**Background**

People who walk outdoors at varying pace after a leg amputation need a foot that cushions the heel, stores energy as the body rolls over and gives it back at push-off. Many with a long residual limb have too little room under the socket for the usual tall foot. We need a low-profile, passive, energy-storing prosthetic foot with a lifelike cosmetic shell, size 24, right side.

**Goals**

- Carry a 100 kg wearer at the ISO 10328 loads for that mass: 1,330 N for two million steps, 2,240 N proof and 4,480 N ultimate, on heel and forefoot.
- Build height of 80 mm at most, from the shell's sole to the flat on which the leg connector stands.
- Mass of 700 g at most with the shell.
- Under 1,330 N, the heel gives at least 6 mm and the forefoot at least 10 mm.
- The sole follows a 5 degree cross slope.
- The load-bearing unit serves either foot; only the shell is handed.
- A clinic fits and removes the shell with a shoehorn, and it stays on in walking.

**Constraints**

- Foot length 240 mm, for a 24 cm shoe with a 10 mm heel.
- The leg ends in a standard four-screw receiver. It needs a male pyramid 16 mm across the flats at the top and 10.5 mm high, flats undercut by 15 degrees, over a spherical seat of 25 mm radius, and must tilt 7 degrees each way.
- Daily use in rain, sweat and grit; no power supply.
- 600 a year in this size.
- The maker is a small orthopaedic component workshop. It has a heated press but no autoclave, and its moulds' slides draw only in straight lines.

**Design reasoning**

**Where the height goes**

Two load cases govern. At first contact the ground pushes on the heel, behind the leg. At push-off it pushes on the forefoot, far ahead of it. Each has to bend something by several millimetres two million times, and the whole foot has 80 mm of height.

I first consider one blade that curls down from the leg in a C. After 25 mm for the metal block under the leg connector and 10 for the sole, the loop has 45 mm of height, so a 6.2 mm blade bends round a mean radius of 19.4 mm. A push-off moment of 120 N m then pulls its plies apart with 3 × 120,000 / (2 × 54 × 6.2 × 19.4) = 28 MPa, and with over 90 at the ultimate load. Epoxy between plies bears perhaps 50. A hinge with rubber bumpers fits the height, but adds a wearing bearing in grit and returns little energy.

So the springs lie down. A long keel slopes from under the leg to the toes, and a second, arched spring is bolted under its forefoot and runs back to the heel. Each runs along most of the foot's length: the keel is 203 mm long, the heel spring 164. The adapter stands 25 mm high on the keel's raised rear, which puts its flat top 72 mm above the sole.

**Springs thin enough to give**

The material must bear high strain and be stiff for its weight. I choose carbon and epoxy laminate, mostly lengthwise plies, with woven carbon and then glass cloth outside. The glass keeps the adapter and the backing plate off the carbon. This lay-up bends with 92 GPa and bears about 0.45% strain for two million steps.

The keel's most strained place is a waist of 6.2 mm, about 90 mm behind the forefoot load. 1,330 N × 90 mm = 120 N m; over 54 × 6.2² / 6 = 346 mm³ that is 346 MPa, or 0.38%. At 5.5 mm it would be 0.48%, too much. The keel is 8 mm thick at the rear, and 7 at the forefoot bolts, whose holes take 16 mm of its width. It ends at 3 mm at the toe.

The heel spring is 6 mm thick where it leaves the keel, 80 mm ahead of the heel load. 106 N m over 52 × 6² / 6 = 312 mm³ gives 0.37%. At 5 mm it would be 0.53%. It also thins to 3 mm at its tip. I estimate 8 mm of travel at the heel and 12 at the forefoot in a step.

An undivided blade resists twist. I split both lengthwise with a 2 mm cut, so that each half finds its own ground. The heel's halves lie about 25 mm apart, so a 5 degree slope asks for 2 mm of difference between them. Each split ends in a drilled 4 mm eye. The keel's runs back under the adapter and ends behind the screws, past the bending. Both outlines are symmetric, so the unit serves either foot.

Each blank is pressed and cured in its own hot mould, then drilled, reamed, split and routed. The parts list names the carbon laminate for both springs. Bakelite goes through the same press and cutters, but such blanks only prove tools and cutting. Bakelite can't bear 346 MPa. Such a spring would break under a wearer and must never be fitted.

**Joining metal to the blades**

Screws driven from above would break through the spherical seat. Two M8 screws therefore come up through the keel, 28 mm apart. At the ultimate load the keel levers over the adapter's nose: 4,480 N × 125 / 33 = 17.0 kN on the pair. At 20 N m they clamp with about 12.5 kN each. Their heads alone would press the laminate with 130 MPa; a shared stainless backing plate brings that to 45. Two 4 mm dowels behind them set the toe-out. The adapter's base curves away at the nose, so no edge bites the keel as it bends.

At the forefoot, two M6 bolts join the springs. Ordinary nuts below would be about 5 mm high, and the heel spring lies only about 4 mm over the insole there. I use countersunk sleeve nuts that end 0.2 mm inside the heel spring. Their sleeves stand in 8 mm reamed holes through both blades and keep them in line. The heel load pries here with 4,480 × 80 / 46 = 7.8 kN at the ultimate, against about 13 kN of clamp at 8 N m. Wide conical washers spread that clamp on the keel.

**A hard pyramid on a light dome**

The receiver's set screws dig into the pyramid, so it wants hard steel. Making the whole adapter of steel would add about 160 g and spend the mass allowance. The dome is therefore aluminium 7075-T73, turned, milled and anodised, and the pyramid is stainless 420 from bar bought hard.

The pyramid's round collar bears on the flat floor of a recess. A square shank below it takes the twist and holds the flats within 0.5 degrees. An M8 cap screw from below draws it down with 32 / (0.17 × 0.008) = 24 kN, and retaining compound fills the fits. A tapered plug would need no square socket, but would wedge the dome open for good.

**Getting the shell on, and off its mould**

The shell is soft rubber with a 4 mm wall and solid pads under both springs. A 5 mm hole, punched through the sole just behind the toe pad, lets water out. The keel's toe slides into a slot, then the heel is levered down until a ledge of about 4 mm closes over the heel spring's tip. Both slots have 0.2 mm of play, which leaves the unit little room to creep out from under the ledge.

The mouth is an oval of about 78 by 52 mm, much smaller than the hollow behind it. A one-piece core would not come out, and straight slides can't reach round. The core is a last in three loose pieces, with the middle one drawn first. I estimate that the forepart stretches the mouth by 12%; a first moulding has to prove it.

**Assembly and service**

The pyramid goes into the adapter with its screw, then the dowels. The keel, backing plate and two adapter screws follow from below while the heel spring is still off. Then come the heel spring, sleeve nuts, washers, bolts and size label. The unit and shell leave as two pieces, and the clinic joins them. There are no cables. The price of the hidden screws is that the heel spring must come off to reach them, and the keel to reach the pyramid's screw.

**Check against the brief**

- Build height: met, 72 mm against 80.
- Length and shoe: met, 240 mm; the pyramid stands upright with a 10 mm heel.
- Receiver: the pyramid and seat are met as specified, at 16, 10.5 and 25 mm and 15 degrees. The 7 degrees each way aren't shown: a tilted receiver has to be drawn on the seat and tested against the shell's rim, which must be lowered if it touches.
- Either foot: met, by symmetry; the shell is a right foot's, with toes, nails and ankle bone.
- Mass: estimated at 615 g, under 700: 248 for the shell with its solid pads, 165 for the springs and 202 for the metal; to be weighed.
- Step load: to be tested; I estimate 0.38% strain in the keel and 0.39 in the heel spring, against 0.45. The adapter, the pyramid and its screw aren't worked out for two million steps yet.
- Proof and ultimate: missed, as long as the adapter's dome isn't worked out for 4,480 N in the T73 temper, which has 10 to 15% less strength than T6. That concerns the metal round the pyramid's socket and under its screw's head, where the model keeps the sizes chosen for T6. The pyramid and its screw need the same sum. The tapped holes suffice: 160 mm² of thread × 270 MPa = 43 kN, and an M8 adapter screw breaks at 29. The springs are to be tested. At 4,480 N, I estimate 1.23% at the keel's face and 1.15 in the woven ply, which bears 1.0 to 1.15 and may craze. The lengthwise plies have 0.99 against 1.15, but their strain beside a crazed ply has to be worked out, and the waist thickened if it is too high.
- Heel and forefoot travel: to be tested; estimates for laminate are 8 and 12 mm against 6 and 10.
- Cross slope: to be tested.
- Shell fit and hold: to be tested. The outer forefoot bolt's head has only about 0.9 mm to the shell at full bend and may rub; the wall then needs a hollow there.
- Rain, sweat and grit: to be tested. The shell's drain may also let grit in from the shoe, and would then need a mesh. The dowels and sleeve nuts touch cut carbon in their holes, which can corrode the adapter and the nuts in sweat, so these holes must be sealed with resin. The pyramid's screw keeps the adapter under lasting tension, and 7075 in the T6 temper is prone to stress corrosion. Anodising and sealed threads help, but a cracked adapter would drop the wearer, so it is made in the T73 temper, which resists such cracks.
- 600 a year: not shown. One mould for each spring and one for the shell must yield about 12 sets a week, so their cycle times have to be measured; all other made pieces are cut from bar or sheet.

design.py (build123d, millimetres) builds the pieces and their assembly, and ends with product, the parts list, where each made piece names the folder of its shop programs. Its other words: bodies: what moves as one, the first standing still; joins: how the copies of a body hold; joints: a tree, each at 0 in the pose drawn; after: joints that move first; loose: taken away before the rest moves; order: each copy with the way it comes from, and how far; show: about six seconds of the product at work; limbs: a latch, tab or flap that bends as part of its piece; carries: the load of its use; yearly: how many are made in a year; spec: the ratings, loads, sizes and flows of such a product; turn: leaves its place by turning; drives: what moves each axis; tools: tool points with their payload.

FILE: design.py

import math
from bisect import bisect
from functools import cache
from itertools import accumulate

from build123d import *


# ---- Springs. Their origin lies on the face where they meet, midway between the bolts; x runs to the toe.
LAND_SLOPE = 14  # the face at the bolts falls toward the toe, in a shoe with a heel of 10
KEEL_RISE = 9  # the keel's rear rises from that face
KEEL_SLOPE = LAND_SLOPE + KEEL_RISE
KEEL_REAR, KEEL_TIP = -137, 66
KEEL_T_REAR, KEEL_T_LAND, KEEL_T_TIP = 8, 7, 3  # a waist of 6.2 lies between the rear and the land, which is built up round the bolts' holes
KEEL_KNEE, KEEL_KNEE_Z, KEEL_KNEE_R, KEEL_UNDER_R = -54.3, 5.7, 200, 300  # the corner of the top that is rounded to the waist
LAND_REAR, LAND_REAR_R, LAND_TOP_FRONT, LAND_FRONT = -14, 100, 28, 12  # the land's ends on top, and its front end underneath
TOE_LIFT = 7
KEEL_PLAN = [(KEEL_REAR, 22, 20), (-70, 28, 400), (24, 28, 125), (KEEL_TIP, 13, 17)]  # corners: x, half width, radius

HEEL_TIP, HEEL_FRONT = -147, 17
HEEL_T_LAND, HEEL_T_TIP, HEEL_T_FRONT = 6, 3, 4
HEEL_TIP_Z = -32
HEEL_TOP = [(-127, -31, 52), (-73, 0, 82)]  # the heel's pad and the arch: x, z, radius
HEEL_UNDER = [(-126, -34, 55), (-70.5, -HEEL_T_LAND, 80), (9, -HEEL_T_LAND, 10)]  # the front is bevelled to clear the insole
HEEL_PLAN = [(HEEL_TIP, 23.5, 21), (-90, 23.5, 200), (-40, 28, 200), (HEEL_FRONT, 28, 14)]

SPLIT = 2
KEEL_MOUTH_R, HEEL_MOUTH_R = 1.5, 3  # each half is rounded where the split opens
KEEL_SPLIT_END = -115  # between the adapter's screws, where moment and shear have ended
HEEL_SPLIT_END = -20
SPLIT_EYE = 4  # a drilled end keeps the split from running on

BOLT_PITCH, BOLT_D = 32, 6
BOLT_L, BOLT_HOLE = 12, 6.4
BOLT_AF, BOLT_HEAD, BOLT_DISH_D, BOLT_DISH, BOLT_TURN = 10, 4, 8, 0.4, 5
WASHER_D, WASHER_T, WASHER_RIM, WASHER_LAND = 21, 3, 1.3, 12
NUT_HOLE, NUT_PLAY, NUT_TOP = 8, 0.08, 6  # each nut's sleeve stands in a reamed hole of both springs, and keeps them in line
NUT_HEAD, NUT_RIM, NUT_SINK, NUT_SLOT, NUT_SLOT_DEPTH = 14, 0.3, 15, 2.4, 1.2  # its head lies just under flush in a countersink of 90 degrees
LABEL_D, LABEL_T, LABEL_AT = 16.5, 0.15, (-59, -11)

# The laminate is epoxy prepreg, laid alike from both faces inward: fibre and degrees from x. The core's plies end one by one toward the tips
SKIN_PLIES = [
    ("glass cloth", 0),  # clear once cured; it keeps the adapter and the backing plate off the carbon
    ("carbon twill", 0),
    ("carbon", 15), ("carbon", -15), *[("carbon", 0)] * 4,
]
CORE_PLIES = [("carbon", 30), ("carbon", -30), ("carbon", 0), ("carbon", 0)]  # the slanted plies keep the lengthwise ones from splitting
PLY_T = {"glass cloth": 0.1, "carbon twill": 0.2, "carbon": 0.15}
# It bends with 92 GPa. The lengthwise carbon bears a strain of 1.15% in compression, the twill 1.0 to 1.15%; two million steps allow 0.45%, and the plies 80 MPa of shear.
# In its shell, on ISO 10328's plates (toe 20 degrees, heel 15), at the loads for 100 kg:
#   load, N                               1,330 (cyclic)   2,240 (proof)   4,480 (ultimate)
#   keel: travel, mm                      12               18              30
#         strain at the waist's face, %   0.38             0.64            1.23
#         in the twill, %                 0.36             0.60            1.15 (it may craze; the lengthwise plies have 0.99)
#         net at the bolts' holes, %      0.25             0.40            0.70
#         shear under the adapter, MPa    19               32              62
#   heel: travel, mm                      8                12              20
#         strain at the face, %           0.39             0.64            1.21 (the lengthwise plies have 0.97)

# The springs bend along their length; each bend is taken as a turn about one place (x, degrees)
ANKLE_AT, ANKLE_Z, ANKLE_BACK, ANKLE_FLEX = -50.5, 6.4, -2, 10.5  # where the springs part; back at heel strike; forward, with the toes, 26 at the tip under 3,600 N, and 10 in a step
TOE_AT, TOE_FLEX = LAND_FRONT, 5.5
HEEL_AT, HEEL_FLEX = -58, 8  # 13 at the tip under the proof load, and 8 in a step
WEARER_KG, STEP_NEWTONS = 100, 1330

# ---- Adapter and pyramid. Their origin is the middle of the dome's flat top; z runs up the leg.
LEG_AXIS = -103  # where the leg's axis meets the keel's top
ADAPTER_H = 25  # along that axis
DOME_R, DOME_FLAT, DOME_EDGE = 25, 12, 20  # spherical seat, on which the leg's four-screw receiver tilts 7 degrees each way
COVE_R, COVE_SWEEP = 3, 28
WAIST_R, WAIST_Z, WAIST_STEP = 23.5, -18, 0.8
FLARE_Z, SKIRT_R, SKIRT_Z = -24, 30, -29
NOSE_W, NOSE_AHEAD = 49, 6  # the oval that the skirt is trimmed to
NOSE_R, NOSE_START, NOSE_SWEEP = 100, 26, 6  # the base curves away ahead of this, so that no edge bears on the keel
SCREW_PITCH, SCREW_BACK, SCREW_D, SCREW_L, SCREW_HOLE = 28, 7, 8, 22, 8.4  # two M8 from below
SCREW_THREAD, SCREW_DRILL, TAP_DRILL, DRILL_POINT = 12.5, 14.4, 6.8, 140  # the screws enter 10.6; 3 of metal or more lie between these holes and every other face
PLATE_W, PLATE_T, PLATE_HOLE = 17, 3.42, 8.6
DOWEL_PITCH, DOWEL_BACK, DOWEL_D, DOWEL_L, DOWEL_IN = 13, 19, 4, 12, 7  # two dowels set the toe-out, behind the screws, where the keel isn't bent
DOWEL_PRESS, DOWEL_PLAY, DOWEL_REAM, DOWEL_DRILL, DOWEL_PILOT = 0.02, 0.03, 8, 9, 3.8  # tight in the adapter, free in the keel

PYRAMID_H, PYRAMID_D, PYRAMID_AF, PYRAMID_UNDERCUT = 10.5, 18, 16, 15  # the usual male pyramid, for a four-screw receiver
PYRAMID_BAND, PYRAMID_NECK, NECK_R = 1.5, 15, 1.2
PYRAMID_ROOT, PYRAMID_ROOT_R = 2.3, 0.76
COLLAR_D, COLLAR_T, PYRAMID_BORE = 21, 0.8, 6.8
COLLAR_SINK, COLLAR_PLAY = 3, 0.04  # the collar goes on down into a recess of the dome, and bears on its flat floor
# Under it a square shank stands in a square socket, and holds the flats fore and aft within 0.5 degrees. Retaining compound fills both fits
SHANK_W, SHANK_R, SHANK_PLAY, SHANK_END, SOCKET_FLOOR, ROOT_R = 12, 2.5, 0.06, -8, -8.5, 0.38
DRAW_L, DRAW_HEAD, DRAW_HEAD_D, DRAW_KEY = 16, 8, 13, 6  # an M8 cap screw draws the pyramid down from below, by a thread in its bore
DRAW_SEAT, DRAW_BORE, DRAW_BORE_R, DRAW_THREAD = -14, 14.5, 0.76, 4.5  # z of its head's seat, the counterbore and its corner, and z where the thread ends
# The screw has 24 kN, of which the receiver's set screws lift 10. The rest keeps the collar shut against their side load in a step, 6 kN at most.
# Nothing wedges the dome open: its seat stands under 20 MPa of lasting tension, the tapped holes under 50.
LEAD_IN, EDGE_BREAK = 0.5, 0.3

# ---- Shell. Its origin lies on the floor under the back of the heel; x runs to the toes, y to the inner side.
RIM_H, ROW_PITCH = 72, 20
SHELL_AXIS, SOLE_FLAT = (42, -2), 7
# A section at every ROW_PITCH: outer side, inner side, sole, crown, height of the widest line, y of the crown, fullness
SKIN_ROWS = [
    (-30.5, 30.5, -3, 106, 12, 9, 1.9),
    (-31.5, 32, -2.5, 115, 13, -4, 2),
    (-33, 34.5, -1.5, 96, 18, -6, 2.4),
    (-35, 37, 0, 79, 20, -6, 2.6),
    (-35.5, 37, 1, 67, 20, -6, 2.5),
    (-35, 37.5, 0, 56, 16, 2, 2.2),
    (-35.5, 38, -1, 46, 13, 7, 2.1),
    (-37, 39, -1, 38, 11, 7, 2.5),
    (-37, 38.5, -1, 29.5, 10, 11, 2.5),
    (-34, 33.5, 1, 22, 10, 12, 2.8),
    (-20, 26, 3, 20, 10, 10, 3),
]
SKIN_ENDS = (0, 34, 200, 230)  # the heel is rounded between the first two, the forefoot between the others
PLAN_FULL, SOLE_FULL, POCKET_FULL, FOREFOOT_R = 2.2, 3.2, 3, 14
# Toes: x and y of the tip, y of the root, width, underside, top at the tip, top at the root, nail width
TOES = [
    (240.5, 15, 24, 25.5, 1.5, 21, 28, 15),
    (239, -2, 3, 17.5, 2.5, 17, 25.5, 8),
    (232.5, -14, -12.5, 16, 2, 16, 24, 7),
    (224, -22.5, -25.5, 14, 2, 13, 21, 6),
    (212, -33, -34, 12, 1.5, 12.5, 16, 4.5),
]
TOE_BEND, TOE_FREE, TOE_L, TOE_FULL, TOE_BLEND = 28, 40, 85, 2.4, 0.9
NAILS = [(231, 19.5, 23), (235.5, -1.5, 15.5), (229, -14, 14.5), (220.5, -24, 13), (209.5, -33.5, 12)]
NAIL_LEAN, NAIL_DEPTH = 20, 0.8
ANKLE_BONE, ANKLE_BONE_R = (45, -12.5, 66), 20.5
INNER_ANKLE, INNER_ANKLE_SPREAD, INNER_ANKLE_FULL = (73, 30, 70), (32, 16, 24), 2  # the inner side of the ankle is filled out round the adapter
ARCH, ARCH_SPREAD, ARCH_DEPTH = (98, 30, 0), (30, 22, 11), 8
CLEFT, CLEFT_SPREAD, CLEFT_DEPTH = (194, 9, 26), (9, 4.5, 8), 1.5  # the dimple behind the big toe
SKIN_BLEND, RIM_COLLAR = 1.3, 4
WALL, SOLE = 4, 4  # heel pad, toe pad and toes are solid: a push-off presses the toe pad with 1.6 MPa, and by 0.7
MOUTH_AT, MOUTH_LIP_R = (55, 0), 4  # the mouth's middle, and the radius with which its lip turns under into the wall
# Its radius at even steps, from the toes' side round by the inner side. It clears the adapter by 1.7 or more through the ankle's whole range
MOUTH_RADII = [36, 35, 34.5, 31, 27, 26, 28.5, 34.5, 44.5, 41, 34.5, 29.5, 26.5, 24.5, 24.5, 26.5, 31, 38]
WORN_AT, WORN_HEADING, WORN_PITCH = (158.5, 3.1, 14.3), 1, 11  # the springs' place in the shell: on a heel pad of 6 and a toe pad of 9.5, their middle 2.5 over the insole
HEEL_PAD_TO, TOE_PAD_FROM, PAD_RAMP, PAD_KERB = 50, 183, 5, 1  # each spring lies in a bed, sunk in its pad
SLOT_PLAY = 0.2  # the beds run on as slots that fit the springs' tips
DRAIN_AT, DRAIN_D = (165, 3), 5  # through the sole, where the insole is lowest in a shoe
TOE_POCKET_AT, TOE_POCKET_L, TOE_POCKET_W, TOE_FUNNEL = (165, 3.5), 51, 80, 45  # leads the keel's toe into its slot
HEEL_LIP, HEEL_LIP_AT, HEEL_LIP_SPREAD = 8, (8, 0, 12), (14, 60, 9)  # a ramp from above, and a square ledge of 4 over the heel spring's tip

SHELL_HEADING = -106
LEAN_AT, LEAN_HEADING, LEAN_PITCH, LEAN_ROLL = (119.5, 142.2, 28.4), 67.9, 34.5, -2.2
STEP_BALL, STEP_AWAY, STEP_RISE, STEP_ROCK = (45, 0, 4), 70, 8, -28

FROM_FOOT, FROM_TOP = (Align.CENTER, Align.CENTER, Align.MIN), (Align.CENTER, Align.CENTER, Align.MAX)


def tan(degrees):
    return math.tan(math.radians(degrees))


def sin(degrees):
    return math.sin(math.radians(degrees))


def cos(degrees):
    return math.cos(math.radians(degrees))


# ---- Springs


def keel_face(rear_z, corners, front, tip_z):
    """The keel's top or underside from the side, in x and z: slope, knee, land and toe."""
    with BuildLine() as face:
        FilletPolyline((KEEL_REAR, rear_z), *[c[:2] for c in corners], front, radius=[c[2] for c in corners])
        TangentArc(front, (KEEL_TIP, tip_z), tangent=(1, 0))
    return face.wire()


def keel_faces():
    rear_z, tip_z = KEEL_KNEE_Z + (KEEL_KNEE - KEEL_REAR) * tan(KEEL_RISE), KEEL_T_LAND + TOE_LIFT
    under_z = rear_z - KEEL_T_REAR / cos(KEEL_RISE)
    top = keel_face(rear_z, [(KEEL_KNEE, KEEL_KNEE_Z, KEEL_KNEE_R), (LAND_REAR, KEEL_T_LAND, LAND_REAR_R)], (LAND_TOP_FRONT, KEEL_T_LAND), tip_z)
    return top, keel_face(under_z, [(KEEL_REAR + under_z / tan(KEEL_RISE), 0, KEEL_UNDER_R)], (LAND_FRONT, 0), tip_z - KEEL_T_TIP)


def heel_face(front_z, corners, tip_z):
    """The heel spring's top or underside from the side: tip, pad, arch and land."""
    with BuildLine() as face:
        FilletPolyline((HEEL_TIP, tip_z), *[c[:2] for c in corners], (HEEL_FRONT, front_z), radius=[c[2] for c in corners])
    return face.wire()


def heel_faces():
    return heel_face(0, HEEL_TOP, HEEL_TIP_Z), heel_face(-HEEL_T_FRONT, HEEL_UNDER, HEEL_TIP_Z - HEEL_T_TIP)


def side_view(top, under):
    """The laminate's section between its two faces."""
    with BuildSketch() as section:
        with BuildLine():
            add([top, under])
            for end in (0, -1):
                Line(top.vertices().sort_by(Axis.X)[end], under.vertices().sort_by(Axis.X)[end])
        make_face()
    return section.sketch


def plan_view(corners):
    """A spring's outline from above, alike on both sides."""
    around = [(x, -y, r) for x, y, r in corners] + corners[::-1]
    with BuildSketch() as plan:
        with BuildLine():
            FilletPolyline(*[c[:2] for c in around], radius=[c[2] for c in around], close=True)
        make_face()
    return plan.sketch


def spring_blade(faces, corners, split_end, tip, mouth_r):
    """A cured laminate, routed to its outline, split from one end and reamed for the sleeve nuts."""
    section, outline = side_view(*faces), plan_view(corners)
    with BuildSketch() as mouth:
        with Locations((tip, 0)):
            Rectangle(2 * mouth_r, SPLIT + 2 * mouth_r)
            with GridLocations(2 * mouth_r, SPLIT + 2 * mouth_r, 2, 2):
                Circle(mouth_r, mode=Mode.SUBTRACT)
    with BuildPart() as blade:
        with BuildSketch(Plane.XZ):
            add(section)
        extrude(amount=40, both=True)
        with BuildSketch():
            add(outline)
            with Locations(((split_end + tip) / 2, 0)):
                Rectangle(abs(tip - split_end), SPLIT, mode=Mode.SUBTRACT)
            add(mouth.sketch, mode=Mode.SUBTRACT)
            with Locations((split_end, 0)):
                Circle(SPLIT_EYE / 2, mode=Mode.SUBTRACT)
            with GridLocations(0, BOLT_PITCH, 1, 2):
                Circle(NUT_HOLE / 2, mode=Mode.SUBTRACT)
        extrude(amount=50, both=True, mode=Mode.INTERSECT)
    return blade.part


# The keel's sloping top at the leg's axis, the adapter on it, and the adapter's base in its own terms
KEEL_SEAT = Pos(LEG_AXIS, 0, KEEL_KNEE_Z + (KEEL_KNEE - LEG_AXIS) * tan(KEEL_RISE)) * Rot(0, KEEL_RISE, 0)
ADAPTER_BASE = Pos(0, 0, -ADAPTER_H) * Rot(0, KEEL_SLOPE, 0)
ADAPTER_ON_KEEL = KEEL_SEAT * ADAPTER_BASE.inverse()
SCREW_SPOTS = [(-SCREW_BACK, side * SCREW_PITCH / 2) for side in (-1, 1)]
DOWEL_SPOTS = [(-DOWEL_BACK, side * DOWEL_PITCH / 2) for side in (-1, 1)]
BOLT_SPOTS = [(0, side * BOLT_PITCH / 2) for side in (-1, 1)]


def make_keel():
    blade = spring_blade(keel_faces(), KEEL_PLAN, KEEL_SPLIT_END, KEEL_TIP, KEEL_MOUTH_R)
    with BuildPart() as keel:
        add(blade)
        with Locations(KEEL_SEAT), Locations(*SCREW_SPOTS):
            Hole(SCREW_HOLE / 2)
        with Locations(KEEL_SEAT), Locations(*DOWEL_SPOTS):
            Hole((DOWEL_D + DOWEL_PLAY) / 2)
    return keel.part


def make_heel_spring():
    blade = spring_blade(heel_faces(), HEEL_PLAN, HEEL_SPLIT_END, HEEL_TIP, HEEL_MOUTH_R)
    with BuildPart() as spring:
        add(blade)
        with Locations((0, 0, -HEEL_T_LAND)), Locations(*BOLT_SPOTS):
            Cone(NUT_SINK / 2, NUT_HOLE / 2, (NUT_SINK - NUT_HOLE) / 2, align=FROM_FOOT, mode=Mode.SUBTRACT)
    return spring.part


def make_size_sticker():
    top = keel_faces()[0]
    film = side_view(Pos(0, LABEL_T) * top, top)
    with BuildPart() as sticker:
        with BuildSketch(Plane.XZ):
            add(film)
        extrude(amount=40, both=True)
        with Locations(LABEL_AT):
            Cylinder(LABEL_D / 2, 40, mode=Mode.INTERSECT)
    return sticker.part


# ---- Adapter and pyramid

ADAPTER_FOOT = -ADAPTER_H - SKIRT_R * tan(KEEL_SLOPE)


def dome_z(r):
    return math.sqrt(DOME_R**2 - r**2) - math.sqrt(DOME_R**2 - DOME_FLAT**2)


def adapter_contour():
    """The turned outside in r and z: spherical seat, shoulder, waist and skirt."""
    with BuildLine() as contour:
        seat = RadiusArc((DOME_FLAT, 0), (DOME_EDGE, dome_z(DOME_EDGE)), DOME_R)
        cove = JernArc(seat @ 1, seat % 1, COVE_R, COVE_SWEEP)
        shoulder_z = (cove @ 1).Y + (WAIST_R - (cove @ 1).X) * (cove % 1).Y / (cove % 1).X
        step = WAIST_R + WAIST_STEP
        FilletPolyline(cove @ 1, (WAIST_R, shoulder_z), (WAIST_R, WAIST_Z), (step, WAIST_Z - WAIST_STEP), (step, FLARE_Z), (SKIRT_R, SKIRT_Z), (SKIRT_R, ADAPTER_FOOT),
                       radius=[3, 0, 0, 8, 2])
    return contour.wire()


def nose_arc():
    """The base's rocker, in x and z of the base."""
    with BuildLine() as nose:
        JernArc((NOSE_START, 0), (1, 0), NOSE_R, NOSE_SWEEP)
    return nose.edge()


def rim_at(part, z, across):
    """The edges of the outline that lies level at z, and is about so wide."""
    level = min(part.faces().filter_by(Plane.XY), key=lambda face: abs(face.center().Z - z))
    return min(level.wires(), key=lambda wire: abs(wire.bounding_box().size.X - across)).edges()


def make_adapter():
    contour, nose = adapter_contour(), nose_arc()
    with BuildPart() as adapter:
        with BuildSketch(Plane.XZ):
            with BuildLine():
                add(contour)
                Polyline((DOME_FLAT, 0), (0, 0), (0, ADAPTER_FOOT), (SKIRT_R, ADAPTER_FOOT))
            make_face()
        revolve(axis=Axis.Z)
        with BuildSketch():
            SlotCenterToCenter(2 * NOSE_AHEAD, NOSE_W)
        extrude(amount=ADAPTER_FOOT, mode=Mode.INTERSECT)
        with BuildSketch(Plane(ADAPTER_BASE * Plane.XZ.location)):
            with BuildLine():
                add(nose)
                Polyline(nose @ 1, ((nose @ 1).X, -40), (-40, -40), (-40, 0), nose @ 0)
            make_face()
        extrude(amount=40, both=True, mode=Mode.SUBTRACT)
        Hole(COLLAR_D / 2, COLLAR_SINK)
        fillet(rim_at(adapter, -COLLAR_SINK, COLLAR_D), ROOT_R)
        chamfer(rim_at(adapter, 0, COLLAR_D), EDGE_BREAK)
        with BuildSketch():
            RectangleRounded(SHANK_W, SHANK_W, SHANK_R)
        extrude(amount=SOCKET_FLOOR, mode=Mode.SUBTRACT)
        chamfer(rim_at(adapter, -COLLAR_SINK, SHANK_W), LEAD_IN)
        with Locations((0, 0, DRAW_SEAT)):
            Cylinder(DRAW_BORE / 2, ADAPTER_H, align=FROM_TOP, mode=Mode.SUBTRACT)
        fillet(rim_at(adapter, DRAW_SEAT, DRAW_BORE), DRAW_BORE_R)
        Hole(SCREW_HOLE / 2)
        for spots, d, depth, drill, drilled in ((SCREW_SPOTS, SCREW_D, SCREW_THREAD, TAP_DRILL, SCREW_DRILL), (DOWEL_SPOTS, DOWEL_D - DOWEL_PRESS, DOWEL_REAM, DOWEL_PILOT, DOWEL_DRILL)):
            with Locations(ADAPTER_BASE), Locations(*spots):
                Cone(d / 2 + LEAD_IN, d / 2, LEAD_IN, align=FROM_FOOT, mode=Mode.SUBTRACT)
                Cylinder(d / 2, depth, align=FROM_FOOT, mode=Mode.SUBTRACT)
                Cylinder(drill / 2, drilled, align=FROM_FOOT, mode=Mode.SUBTRACT)
                with Locations((0, 0, drilled)):
                    Cone(drill / 2, 0, drill / 2 / tan(DRILL_POINT / 2), align=FROM_FOOT, mode=Mode.SUBTRACT)
    return adapter.part


# A flat of the pyramid: origin at its root, z up the flat, x out of it
FLAT_ROOT = Pos(PYRAMID_AF / 2 - (PYRAMID_H - PYRAMID_ROOT) * tan(PYRAMID_UNDERCUT), 0, PYRAMID_ROOT) * Rot(0, PYRAMID_UNDERCUT, 0)


def pyramid_contour():
    """The turned outside in r and z: head, neck and collar."""
    head, collar = PYRAMID_D / 2, (COLLAR_D - COLLAR_PLAY) / 2
    with BuildLine() as contour:
        FilletPolyline((head - LEAD_IN, PYRAMID_H), (head, PYRAMID_H - LEAD_IN), (head, PYRAMID_H - PYRAMID_BAND), (PYRAMID_NECK / 2, PYRAMID_ROOT),
                       (collar, COLLAR_T), (collar, -COLLAR_SINK), radius=[0, 0, NECK_R, 0])
    return contour.wire()


def shank_outline():
    with BuildSketch() as outline:
        RectangleRounded(SHANK_W - SHANK_PLAY, SHANK_W - SHANK_PLAY, SHANK_R)
    return outline.sketch


def make_pyramid():
    contour, shank = pyramid_contour(), shank_outline()
    with BuildPart() as pyramid:
        with BuildSketch(Plane.XZ):
            with BuildLine():
                add(contour)
                Polyline(((COLLAR_D - COLLAR_PLAY) / 2, -COLLAR_SINK), (0, -COLLAR_SINK), (0, PYRAMID_H), (PYRAMID_D / 2 - LEAD_IN, PYRAMID_H))
            make_face()
        revolve(axis=Axis.Z)
        chamfer(rim_at(pyramid, -COLLAR_SINK, COLLAR_D), LEAD_IN)
        extrude(shank, amount=SHANK_END)
        fillet(rim_at(pyramid, -COLLAR_SINK, SHANK_W), ROOT_R)
        chamfer(rim_at(pyramid, SHANK_END, SHANK_W), LEAD_IN)
        for k in range(4):
            with BuildSketch(Plane(Rot(0, 0, 90 * k) * FLAT_ROOT * Plane.XZ.location)) as flat:
                Rectangle(PYRAMID_H, PYRAMID_H, align=Align.MIN)
                fillet(flat.vertices().sort_by_distance((0, 0))[0], PYRAMID_ROOT_R)
            extrude(amount=COLLAR_D, both=True, mode=Mode.SUBTRACT)
        Hole(PYRAMID_BORE / 2)
        with Locations((0, 0, DRAW_THREAD)):
            Cylinder(SCREW_D / 2, DRAW_THREAD - SHANK_END, align=FROM_TOP, mode=Mode.SUBTRACT)
        chamfer(rim_at(pyramid, PYRAMID_H, PYRAMID_BORE) + rim_at(pyramid, SHANK_END, SCREW_D), EDGE_BREAK)
    return pyramid.part


# ---- Fastenings


def make_backing_plate():
    with BuildPart() as plate:
        with BuildSketch():
            SlotCenterToCenter(SCREW_PITCH, PLATE_W, rotation=90)
            with GridLocations(0, SCREW_PITCH, 1, 2):
                Circle(PLATE_HOLE / 2, mode=Mode.SUBTRACT)
        extrude(amount=PLATE_T)
    return plate.part


def make_forefoot_washer():
    bore, rim = BOLT_HOLE / 2, WASHER_D / 2
    with BuildPart() as washer:
        with BuildSketch(Plane.XZ):
            Polygon((bore, 0), (rim, 0), (rim, WASHER_RIM), (WASHER_LAND / 2, WASHER_T), (bore + EDGE_BREAK, WASHER_T),
                    (bore, WASHER_T - EDGE_BREAK), align=None)
        revolve(axis=Axis.Z)
    return washer.part


NUT_FACE = (NUT_SINK - NUT_HEAD) / 2 - NUT_RIM - HEEL_T_LAND  # z of the nut's slotted face
NUT_L = NUT_TOP - NUT_FACE


def nut_contour():
    """The turned outside in r and z, from the slotted face: rim, cone and sleeve."""
    head, sleeve = NUT_HEAD / 2, (NUT_HOLE - NUT_PLAY) / 2
    return [(head, 0), (head, NUT_RIM), (sleeve, NUT_RIM + head - sleeve), (sleeve, NUT_L - EDGE_BREAK), (sleeve - EDGE_BREAK, NUT_L)]


def make_sleeve_nut():
    """A countersunk sleeve with a slot for a screwdriver; nothing of it stands under the heel spring."""
    bore = BOLT_D / 2
    with BuildPart() as nut:
        with BuildSketch(Plane.XZ):
            Polygon(*nut_contour(), (bore + EDGE_BREAK, NUT_L), (bore, NUT_L - EDGE_BREAK), (bore, EDGE_BREAK), (bore + EDGE_BREAK, 0), align=None)
        revolve(axis=Axis.Z)
        Box(2 * NUT_HEAD, NUT_SLOT, NUT_SLOT_DEPTH, align=FROM_FOOT, mode=Mode.SUBTRACT)
    return nut.part


def make_forefoot_bolt():
    """ISO 4017 M6 hexagon bolt, its crown dished by the heading punch."""
    corner = BOLT_AF / 2 / cos(30)
    with BuildPart() as bolt:
        with BuildSketch(Plane.XZ):
            with BuildLine():
                Polyline((0, BOLT_HEAD - BOLT_DISH), (0, 0), (corner, 0), (corner, BOLT_HEAD - 0.6), (BOLT_AF / 2 - 0.2, BOLT_HEAD), (BOLT_DISH_D / 2, BOLT_HEAD))
                TangentArc((0, BOLT_HEAD - BOLT_DISH), (BOLT_DISH_D / 2, BOLT_HEAD), tangent=(1, 0))
            make_face()
        revolve(axis=Axis.Z)
        with BuildSketch():
            RegularPolygon(BOLT_AF / 2, 6, major_radius=False)
        extrude(amount=BOLT_HEAD, mode=Mode.INTERSECT)
        Cylinder(BOLT_D / 2, BOLT_L, align=FROM_TOP)
        chamfer(bolt.faces().sort_by(Axis.Z)[0].edges(), 0.6)
    return bolt.part


def make_adapter_screw():
    """ISO 7380 M8 button head screw."""
    with BuildPart() as screw:
        with BuildSketch(Plane.XZ):
            with BuildLine():
                Polyline((2.9, 4.4), (0, 4.4), (0, -SCREW_L), (SCREW_D / 2 - 0.6, -SCREW_L), (SCREW_D / 2, 0.6 - SCREW_L), (SCREW_D / 2, 0), (7, 0), (7, 0.7))
                RadiusArc((2.9, 4.4), (7, 0.7), 7)
            make_face()
        revolve(axis=Axis.Z)
        with BuildSketch(Plane.XY.offset(4.4)):
            RegularPolygon(2.5, 6, major_radius=False)
        extrude(amount=-2.6, mode=Mode.SUBTRACT)
    return screw.part


def make_pyramid_screw():
    """ISO 4762 M8 socket cap screw."""
    with BuildPart() as screw:
        Cylinder(DRAW_HEAD_D / 2, DRAW_HEAD, align=FROM_FOOT)
        Cylinder(SCREW_D / 2, DRAW_L, align=FROM_TOP)
        chamfer([screw.faces().sort_by(Axis.Z)[end].edge() for end in (0, -1)], 0.6)
        with BuildSketch(Plane.XY.offset(DRAW_HEAD)):
            RegularPolygon(DRAW_KEY / 2, 6, major_radius=False)
        extrude(amount=-4.4, mode=Mode.SUBTRACT)
    return screw.part


def make_dowel():
    """ISO 2338 parallel pin."""
    with BuildPart() as dowel:
        Cylinder(DOWEL_D / 2, DOWEL_L, align=FROM_FOOT)
        chamfer(dowel.edges().filter_by(GeomType.CIRCLE), 0.4)
    return dowel.part


# ---- Shell. Each form is given as a point's distance outside it, so that forms can be blended.


def fair_shares(at):
    """The four rows nearest to a place between them, each with its share in a fair curve."""
    k, t = divmod(at, 1)
    shares = ((1 - t) ** 3, 3 * t**3 - 6 * t * t + 4, 3 * (t + t * t - t**3) + 1, t**3)
    return [(int(k) + j, share / 6) for j, share in enumerate(shares, -1)]


def section_at(x):
    near, shares = zip(*[(SKIN_ROWS[min(max(k, 0), len(SKIN_ROWS) - 1)], share) for k, share in fair_shares(x / ROW_PITCH - 1)])
    return [math.sumprod(shares, column) for column in zip(*near)]


def mouth_form(x, y, z):
    x, y, count = x - MOUTH_AT[0], y - MOUTH_AT[1], len(MOUTH_RADII)
    off = math.hypot(x, y) - sum(share * MOUTH_RADII[k % count] for k, share in fair_shares(math.atan2(y, x) / math.tau * count))
    flare = max(RIM_H - z, 0) / MOUTH_LIP_R
    return (off - MOUTH_LIP_R * flare**2 / 2) / math.hypot(1, flare)


def foot_form(x, y, z):
    y0, y1, z0, z1, mid, crown, full = section_at(x)
    back, heel, ball, front = SKIN_ENDS
    middle, high = (y0 + y1) / 2, (z - mid) / ((z1 if z > mid else z0) - mid)
    if z > mid:
        middle += (crown - middle) * min(high, 1.3) ** 2
    across = abs(y - middle) / ((y1 - y0) / 2)
    along = max((heel - x) / (heel - back), (x - ball) / (front - ball), 0)
    return FOREFOOT_R * (((along**PLAN_FULL + across**PLAN_FULL) ** (full / PLAN_FULL) + high ** (full if z > mid else SOLE_FULL)) ** (1 / full) - 1)


def toe_form(toe, x, y, z):
    tip_x, tip_y, root_y, width, under, tip_top, root_top, _ = toe
    behind = tip_x - x
    bend = math.tanh(max(behind, -5) / TOE_BEND)
    top = tip_top + (root_top - tip_top) * bend
    along = max(1 - behind / (0.55 * width), (behind - TOE_FREE) / (TOE_L - TOE_FREE), 0)
    across = abs(y - tip_y - (root_y - tip_y) * bend) / (width / 2)
    high = abs(2 * z - top - under) / (top - under)
    return ((along**TOE_FULL + across**TOE_FULL + high**TOE_FULL) ** (1 / TOE_FULL) - 1) * width / 2


def blend(distances, radius):
    """Forms joined with a fillet."""
    least = min(distances)
    return least - radius * math.log(sum(math.exp((least - d) / radius) for d in distances))


def swell(at, spread, *point):
    """1 at a place, fading to 0 around it."""
    return math.exp(-sum(((p - a) / s) ** 2 for p, a, s in zip(point, at, spread)))


def skin(x, y, z):
    """Foot, arch, toes and ankle bones; the ankle turns upright at the rim."""
    z -= RIM_COLLAR * math.exp((z - RIM_H) / RIM_COLLAR)
    foot = foot_form(x, y, z) + ARCH_DEPTH * swell(ARCH, ARCH_SPREAD, x, y, z) - INNER_ANKLE_FULL * swell(INNER_ANKLE, INNER_ANKLE_SPREAD, x, y, z)
    toes = blend([toe_form(toe, x, y, z) for toe in TOES], TOE_BLEND)
    bone = 0.4 * (math.dist((x, y, z), ANKLE_BONE) - ANKLE_BONE_R)
    return blend([foot, toes, bone], SKIN_BLEND) + CLEFT_DEPTH * swell(CLEFT, CLEFT_SPREAD, x, y, z)


WORN = Pos(WORN_AT) * Rot(0, 0, WORN_HEADING) * Rot(0, WORN_PITCH, 0)


def slot_levels(faces, tip):
    """Floor and roof of a spring's slot in the shell: under its lowest place, and just over its tip."""
    top, under = (WORN * Rot(90, 0, 0) * face for face in faces)
    return under.bounding_box().min.Z, top.vertices().sort_by(Axis.X)[tip].Z + SLOT_PLAY


HEEL_PAD, HEEL_LEDGE = slot_levels(heel_faces(), 0)
TOE_PAD, TOE_ROOF = slot_levels(keel_faces(), -1)


def room(x, y, z):
    """What lies a wall's thickness inside the skin, under the mouth, above the insole and behind the solid toes."""
    depth = skin(x, y, z)
    depth /= math.hypot(skin(x + 0.05, y, z) - depth, skin(x, y + 0.05, z) - depth, skin(x, y, z + 0.05) - depth) / 0.05
    wall = WALL + HEEL_LIP * swell(HEEL_LIP_AT, HEEL_LIP_SPREAD, x, y, z)
    insole = SOLE + sum((pad + PAD_KERB - SOLE) * (1 + math.tanh(on / PAD_RAMP)) / 2 for pad, on in ((HEEL_PAD, HEEL_PAD_TO - x), (TOE_PAD, x - TOE_PAD_FROM)))
    along, across = max(x - TOE_POCKET_AT[0], 0) / TOE_POCKET_L, abs(y - TOE_POCKET_AT[1]) / (TOE_POCKET_W / 2)
    pocket = ((along**POCKET_FULL + across**POCKET_FULL) ** (1 / POCKET_FULL) - 1) * TOE_POCKET_W / 2
    funnel = (z - TOE_ROOF) * cos(TOE_FUNNEL) + (x - TOE_POCKET_AT[0] - TOE_POCKET_L) * sin(TOE_FUNNEL)
    return -blend([-depth - wall, z - insole, -pocket, -funnel, -mouth_form(x, y, z)], 0.5)


def meridian(form, heading, top, brim, above, below):
    """Points on a form from the rim to the sole, in an upright plane through the shell's axis: so many above and below the brim, where it turns under."""

    def place(p):
        return SHELL_AXIS[0] + p.real * math.cos(heading), SHELL_AXIS[1] + p.real * math.sin(heading), p.imag

    def settle(p):
        for _ in range(2):
            off = form(*place(p))
            normal = complex(form(*place(p + 0.001)) - off, form(*place(p + 0.001j)) - off) / 0.001
            p -= off * normal / abs(normal) ** 2
        return p, normal / abs(normal)

    def along(s):
        k = min(bisect(run, s), len(run) - 1)
        return place(settle(path[k - 1] + (path[k] - path[k - 1]) * (s - run[k - 1]) / (run[k] - run[k - 1]))[0])

    r = 30
    for _ in range(25):
        r -= 1.5 * form(*place(complex(r, top)))
    path, normal, step = [complex(r, top)], 1, 0.5
    while path[-1].real > SOLE_FLAT:
        point, new = settle(path[-1] - 1j * normal * step)
        if abs(new - normal) > 0.2 and step > 0.1:
            step /= 2
        else:
            path.append(point)
            normal, step = new, min(1.3 * step, 2)
    run = [0, *accumulate(abs(b - a) for a, b in zip(path, path[1:]))]
    over = [p.imag - brim[0] - brim[1] * place(p)[1] for p in path]
    k = next(k for k, height in enumerate(over) if height < 0)
    turn = run[k] - (run[k] - run[k - 1]) * over[k] / (over[k] - over[k - 1])
    under = run[-1] - turn - (SOLE_FLAT - path[-1].real)
    down = [k + (turn - above) * t**3 * (10 - 15 * t + 6 * t * t) for k in range(1, above + 1) for t in [k / above]]
    down += [turn + k + (under - below) * t**3 * (2.5 - 1.5 * t) for k in range(1, below + 1) for t in [k / below]]
    return [place(path[0]), *map(along, down)]


def ring_through(points):
    """A closed curve in two stretches, round the forefoot and round the heel."""
    k = len(points) // 10
    stretches = points[k : 1 - k], points[-k:] + points[: k + 1]
    return Wire([Edge.make_spline(list(stretch), parameters=list(range(len(stretch)))) for stretch in stretches])


def lofted(form, around, *down):
    """A form as one solid, lofted through rings from the rim to a small flat in the sole. The rings' points crowd at the toes."""
    headings = [2 * math.atan(0.2 * math.tan(math.pi * ((k + 0.5) / around - 0.5))) for k in range(around)]
    *rings, last = zip(*[meridian(form, heading, *down) for heading in headings])
    sole = sum(p[2] for p in last) / around
    return Solid.make_loft([ring_through(ring) for ring in (*rings, [(x, y, sole) for x, y, _ in last])])


@cache
def shell_outside():
    foot = lofted(skin, 200, RIM_H, (11, 0.12), 28, 18)
    lean = Rot(0, NAIL_LEAN, 0)
    with BuildPart() as nails:
        for at, toe in zip(NAILS, TOES):
            with BuildSketch(Pos(at) * lean):
                RectangleRounded(0.85 * toe[-1], toe[-1], 0.36 * toe[-1])
        extrude(amount=5, both=True)
        add((lean * Pos(0, 0, -NAIL_DEPTH) * lean.inverse()) * foot, mode=Mode.SUBTRACT)
    with BuildPart() as outside:
        add(foot)
        split(bisect_by=Plane.XY)
        add(nails.part, mode=Mode.SUBTRACT)
    return outside.part


def spring_slot(corners, x0, x1, floor, roof):
    """A spring's outline as it is worn, with its play, between two levels and two places along the shell."""
    outline = plan_view(corners)
    with BuildPart() as slot:
        with BuildSketch(WORN):
            add(outline)
            offset(amount=SLOT_PLAY)
        extrude(amount=50, both=True)
        with Locations(((x0 + x1) / 2, 0, floor)):
            Box(x1 - x0, TOE_POCKET_W, roof - floor, align=FROM_FOOT, mode=Mode.INTERSECT)
    return slot.part


@cache
def shell_room():
    hollow = lofted(room, 120, RIM_H + 1, (13, 0.07), 26, 20)
    heel_slot = spring_slot(HEEL_PLAN, 0, HEEL_PAD_TO + 1, HEEL_PAD, HEEL_LEDGE)
    toe_slot = spring_slot(KEEL_PLAN, TOE_PAD_FROM - 1, TOES[0][0], TOE_PAD, TOE_ROOF)
    with BuildPart() as inside:
        add([hollow, heel_slot, toe_slot])
    return inside.part


def make_shell():
    outside, inside = shell_outside(), shell_room()
    with BuildPart() as shell:
        add(outside)
        add(inside, mode=Mode.SUBTRACT)
        with Locations(DRAIN_AT):
            Cylinder(DRAIN_D / 2, 3 * SOLE, mode=Mode.SUBTRACT)
    return shell.part


STAND = Rot(0, 0, SHELL_HEADING)
LEAN = STAND * Pos(LEAN_AT) * Rot(0, 0, LEAN_HEADING) * Rot(0, LEAN_PITCH, 0) * Rot(LEAN_ROLL, 0, 0)

ADAPTER = LEAN * ADAPTER_ON_KEEL
UNDER_KEEL = LEAN * KEEL_SEAT * Pos(0, 0, -KEEL_T_REAR - PLATE_T)
UPSIDE_DOWN = Rot(180, 0, 0)

if __name__ == "__main__":
    dowel, screw, nut, washer, bolt = make_dowel(), make_adapter_screw(), make_sleeve_nut(), make_forefoot_washer(), make_forefoot_bolt()
    assembly = Compound(children=[
        STAND * make_shell(),  # Shell-1
        LEAN * make_keel(),  # Keel-1
        LEAN * make_heel_spring(),  # Heel spring-1
        LEAN * make_size_sticker(),  # Size sticker-1
        ADAPTER * make_adapter(),  # Adapter-1
        ADAPTER * make_pyramid(),  # Pyramid-1
        ADAPTER * Pos(0, 0, DRAW_SEAT) * UPSIDE_DOWN * make_pyramid_screw(),  # Pyramid screw-1
        *[LEAN * KEEL_SEAT * Pos(*spot, DOWEL_IN - DOWEL_L) * dowel for spot in DOWEL_SPOTS],  # Dowel
        UNDER_KEEL * Pos(-SCREW_BACK, 0) * make_backing_plate(),  # Backing plate-1
        *[UNDER_KEEL * Pos(spot) * UPSIDE_DOWN * screw for spot in SCREW_SPOTS],  # Adapter screw
        *[LEAN * Pos(*spot, NUT_FACE) * nut for spot in BOLT_SPOTS],  # Sleeve nut
        *[LEAN * Pos(*spot, KEEL_T_LAND) * washer for spot in BOLT_SPOTS],  # Forefoot washer
        *[LEAN * Pos(*spot, KEEL_T_LAND + WASHER_T) * Rot(0, 0, BOLT_TURN) * bolt for spot in BOLT_SPOTS],  # Forefoot bolt
    ])


def spot(place, *xyz):
    return list((place * Pos(*xyz)).position)


def way(place, *xyz):
    return list((place * Pos(*xyz)).position - place.position)


def both(name):
    return [f"{name}-1", f"{name}-2"]


def limb(name, of, root, tip, side, top, sense, flex, back=0, carried=()):
    """What lies between a root and a tip of a spring, on one side of the split or on both, bends up about that root."""
    reach = 40
    y0, y1 = (-reach, reach) if side == 0 else sorted((0, side * reach))
    box = [[min(root, tip), y0, -reach], [max(root, tip), y1, reach]]
    return {"name": name, "of": of, "box": box, "at": spot(LEAN, root, side * BOLT_PITCH / 2, top), "axis": way(LEAN, 0, sense, 0), "range": [back, flex], "with": list(carried)}


def gait(seconds, rock, heels=(0, 0), ankle=0, toes=(0, 0)):
    """A moment of one step: the foot's turn on its ball, and the share of its travel that each spring has given, right before left."""
    move = {"step.turn": rock, "ankle": ankle * ANKLE_FLEX}
    for side, heel, toe in zip(SIDES, heels, toes):
        move |= {f"{side} heel": heel * HEEL_FLEX, f"{side} toe": toe * TOE_FLEX}
    return {"move": move, "seconds": seconds}


ON_KEEL = ["Adapter-1", "Pyramid-1", "Pyramid screw-1", *both("Dowel"), "Backing plate-1", *both("Adapter screw"), "Size sticker-1"]
SIDES = {"right": -1, "left": 1}
AHEAD = STAND * Rot(0, 0, LEAN_HEADING)

product = {
    "name": "Low-profile carbon prosthetic foot, size 24, with shell",
    "yearly": 600,  # an estimate, for this size
    "pieces": {
        "Shell": {"folder": "shell", "material": "rubber", "finish": "#b08a70 plastic"},
        "Keel": {"folder": "keel", "material": "carbon fibre laminate", "finish": "#17191f plastic"},
        "Heel spring": {"folder": "heel_spring", "material": "carbon fibre laminate", "finish": "#17191f plastic"},
        "Adapter": {"folder": "adapter", "material": "aluminium 7075-T73", "finish": "#0e101a anodised"},
        "Pyramid": {"folder": "pyramid", "material": "stainless steel 420", "finish": "stainless steel"},
        "Sleeve nut": {"folder": "sleeve_nut", "material": "stainless steel 420", "finish": "stainless steel"},
        "Backing plate": {"folder": "backing_plate", "material": "stainless steel 304", "finish": "stainless steel"},
        "Forefoot washer": {"folder": "forefoot_washer", "material": "stainless steel 303", "finish": "stainless steel"},
        # Bolts A2-70 at 8 N m, adapter screws A4-80 at 20 N m, the pyramid's screw 10.9 with zinc flake at 32 N m; threadlocker seals and locks each thread
        "Pyramid screw": {"bought": f"ISO4762 M{SCREW_D}x{DRAW_L}", "material": "alloy steel 42CrMo4", "finish": "zinc steel"},
        "Forefoot bolt": {"bought": f"ISO4017 M{BOLT_D}x{BOLT_L}", "material": "stainless steel 304", "finish": "stainless steel"},
        "Adapter screw": {"bought": f"ISO7380 M{SCREW_D}x{SCREW_L}", "material": "stainless steel 316", "finish": "stainless steel"},
        "Dowel": {"bought": f"ISO2338 {DOWEL_D}x{DOWEL_L}", "material": "stainless steel 316", "finish": "stainless steel"},
        "Size sticker": {"bought": "round self-adhesive label", "material": "PET", "finish": "white plastic", "grams": 0.05},
    },
    "bodies": {
        "shell": ["Shell-1"],
        "foot": ["Keel-1", "Heel spring-1", *ON_KEEL, *both("Sleeve nut"), *both("Forefoot washer"), *both("Forefoot bolt")],
    },
    "joins": [["Size sticker-1", "Keel-1", "glue"], ["Pyramid-1", "Adapter-1", "glue"], *[[dowel, "Adapter-1", "press"] for dowel in both("Dowel")]],
    "joints": [
        {"name": "step", "type": "turn-slide", "on": "shell", "moves": "foot", "loose": True, "at": spot(LEAN, *STEP_BALL), "axis": way(AHEAD, cos(STEP_RISE), 0, sin(STEP_RISE)),
         "about": way(AHEAD, 0, 1, 0), "range": {"slide": [0, STEP_AWAY], "turn": [STEP_ROCK, 0]}, "after": {"step.slide": STEP_AWAY}},
    ],
    # No stop ends these ranges, only the springs' stiffness; their twist of a few degrees about the leg is left out
    "limbs": [
        limb("ankle", "Keel-1", ANKLE_AT, KEEL_REAR - 1, 0, ANKLE_Z, 1, ANKLE_FLEX, ANKLE_BACK, ON_KEEL),
        *[limb(f"{name} toe", "Keel-1", TOE_AT, KEEL_TIP + 1, side, KEEL_T_LAND, -1, TOE_FLEX) for name, side in SIDES.items()],
        *[limb(f"{name} heel", "Heel spring-1", HEEL_AT, HEEL_TIP - 1, side, 0, 1, HEEL_FLEX) for name, side in SIDES.items()],
    ],
    # The foot is passive: the wearer's weight bends it, and it has no motor, sensor, board, supply or cable.
    "drives": [],
    "tools": [{"on": "Pyramid-1", "at": spot(ADAPTER, 0, 0, PYRAMID_H), "payload_kg": WEARER_KG}],
    "carries": [{"on": ["Adapter-1"], "newtons": STEP_NEWTONS}],
    "order": [
        {"put": ["Shell-1"]},
        {"group": "foot", "steps": [
            {"put": ["Adapter-1"]},
            {"put": ["Pyramid-1"], "from": way(ADAPTER, 0, 0, 1), "travel": 25},
            {"put": ["Pyramid screw-1"], "from": way(ADAPTER, 0, 0, -1), "travel": 35},
            {"put": both("Dowel"), "from": way(UNDER_KEEL, 0, 0, -1), "travel": 15},
            {"put": ["Keel-1"], "from": way(UNDER_KEEL, 0, 0, -1), "travel": 30},
            {"put": ["Backing plate-1"], "from": way(UNDER_KEEL, 0, 0, -1), "travel": 20},
            {"put": both("Adapter screw"), "from": way(UNDER_KEEL, 0, 0, -1), "travel": 35},
            {"put": ["Heel spring-1"], "from": way(LEAN, 0, 0, -1), "travel": 30},
            {"put": both("Sleeve nut"), "from": way(LEAN, 0, 0, -1), "travel": 15},
            {"put": both("Forefoot washer"), "from": way(LEAN, 0, 0, 1), "travel": 15},
            {"put": both("Forefoot bolt"), "from": way(LEAN, 0, 0, 1), "travel": 25},
            {"put": ["Size sticker-1"], "from": way(LEAN, 0, 0, 1), "travel": 20},
        ]},
        {"put": ["@foot"], "from": [0, 0, 1], "travel": 90},
    ],
    "show": [
        {"move": {"step.slide": STEP_AWAY}, "seconds": 0.7},
        gait(0.6, -24),  # first contact
        gait(0.6, STEP_ROCK, heels=(1, 0.5), ankle=ANKLE_BACK / ANKLE_FLEX),  # the heel takes the weight, outer half first
        gait(0.5, STEP_ROCK, heels=(0.5, 1)),
        gait(0.6, -20),  # midstance
        gait(1, -12, ankle=1, toes=(1, 0.5)),  # rollover
        gait(0.6, -6, ankle=0.6, toes=(0.5, 1)),
        gait(0.5, 0),  # push-off
        {"move": {"step.slide": 0}, "seconds": 0.7},
    ],
    "spec": {"grams": 615},
}
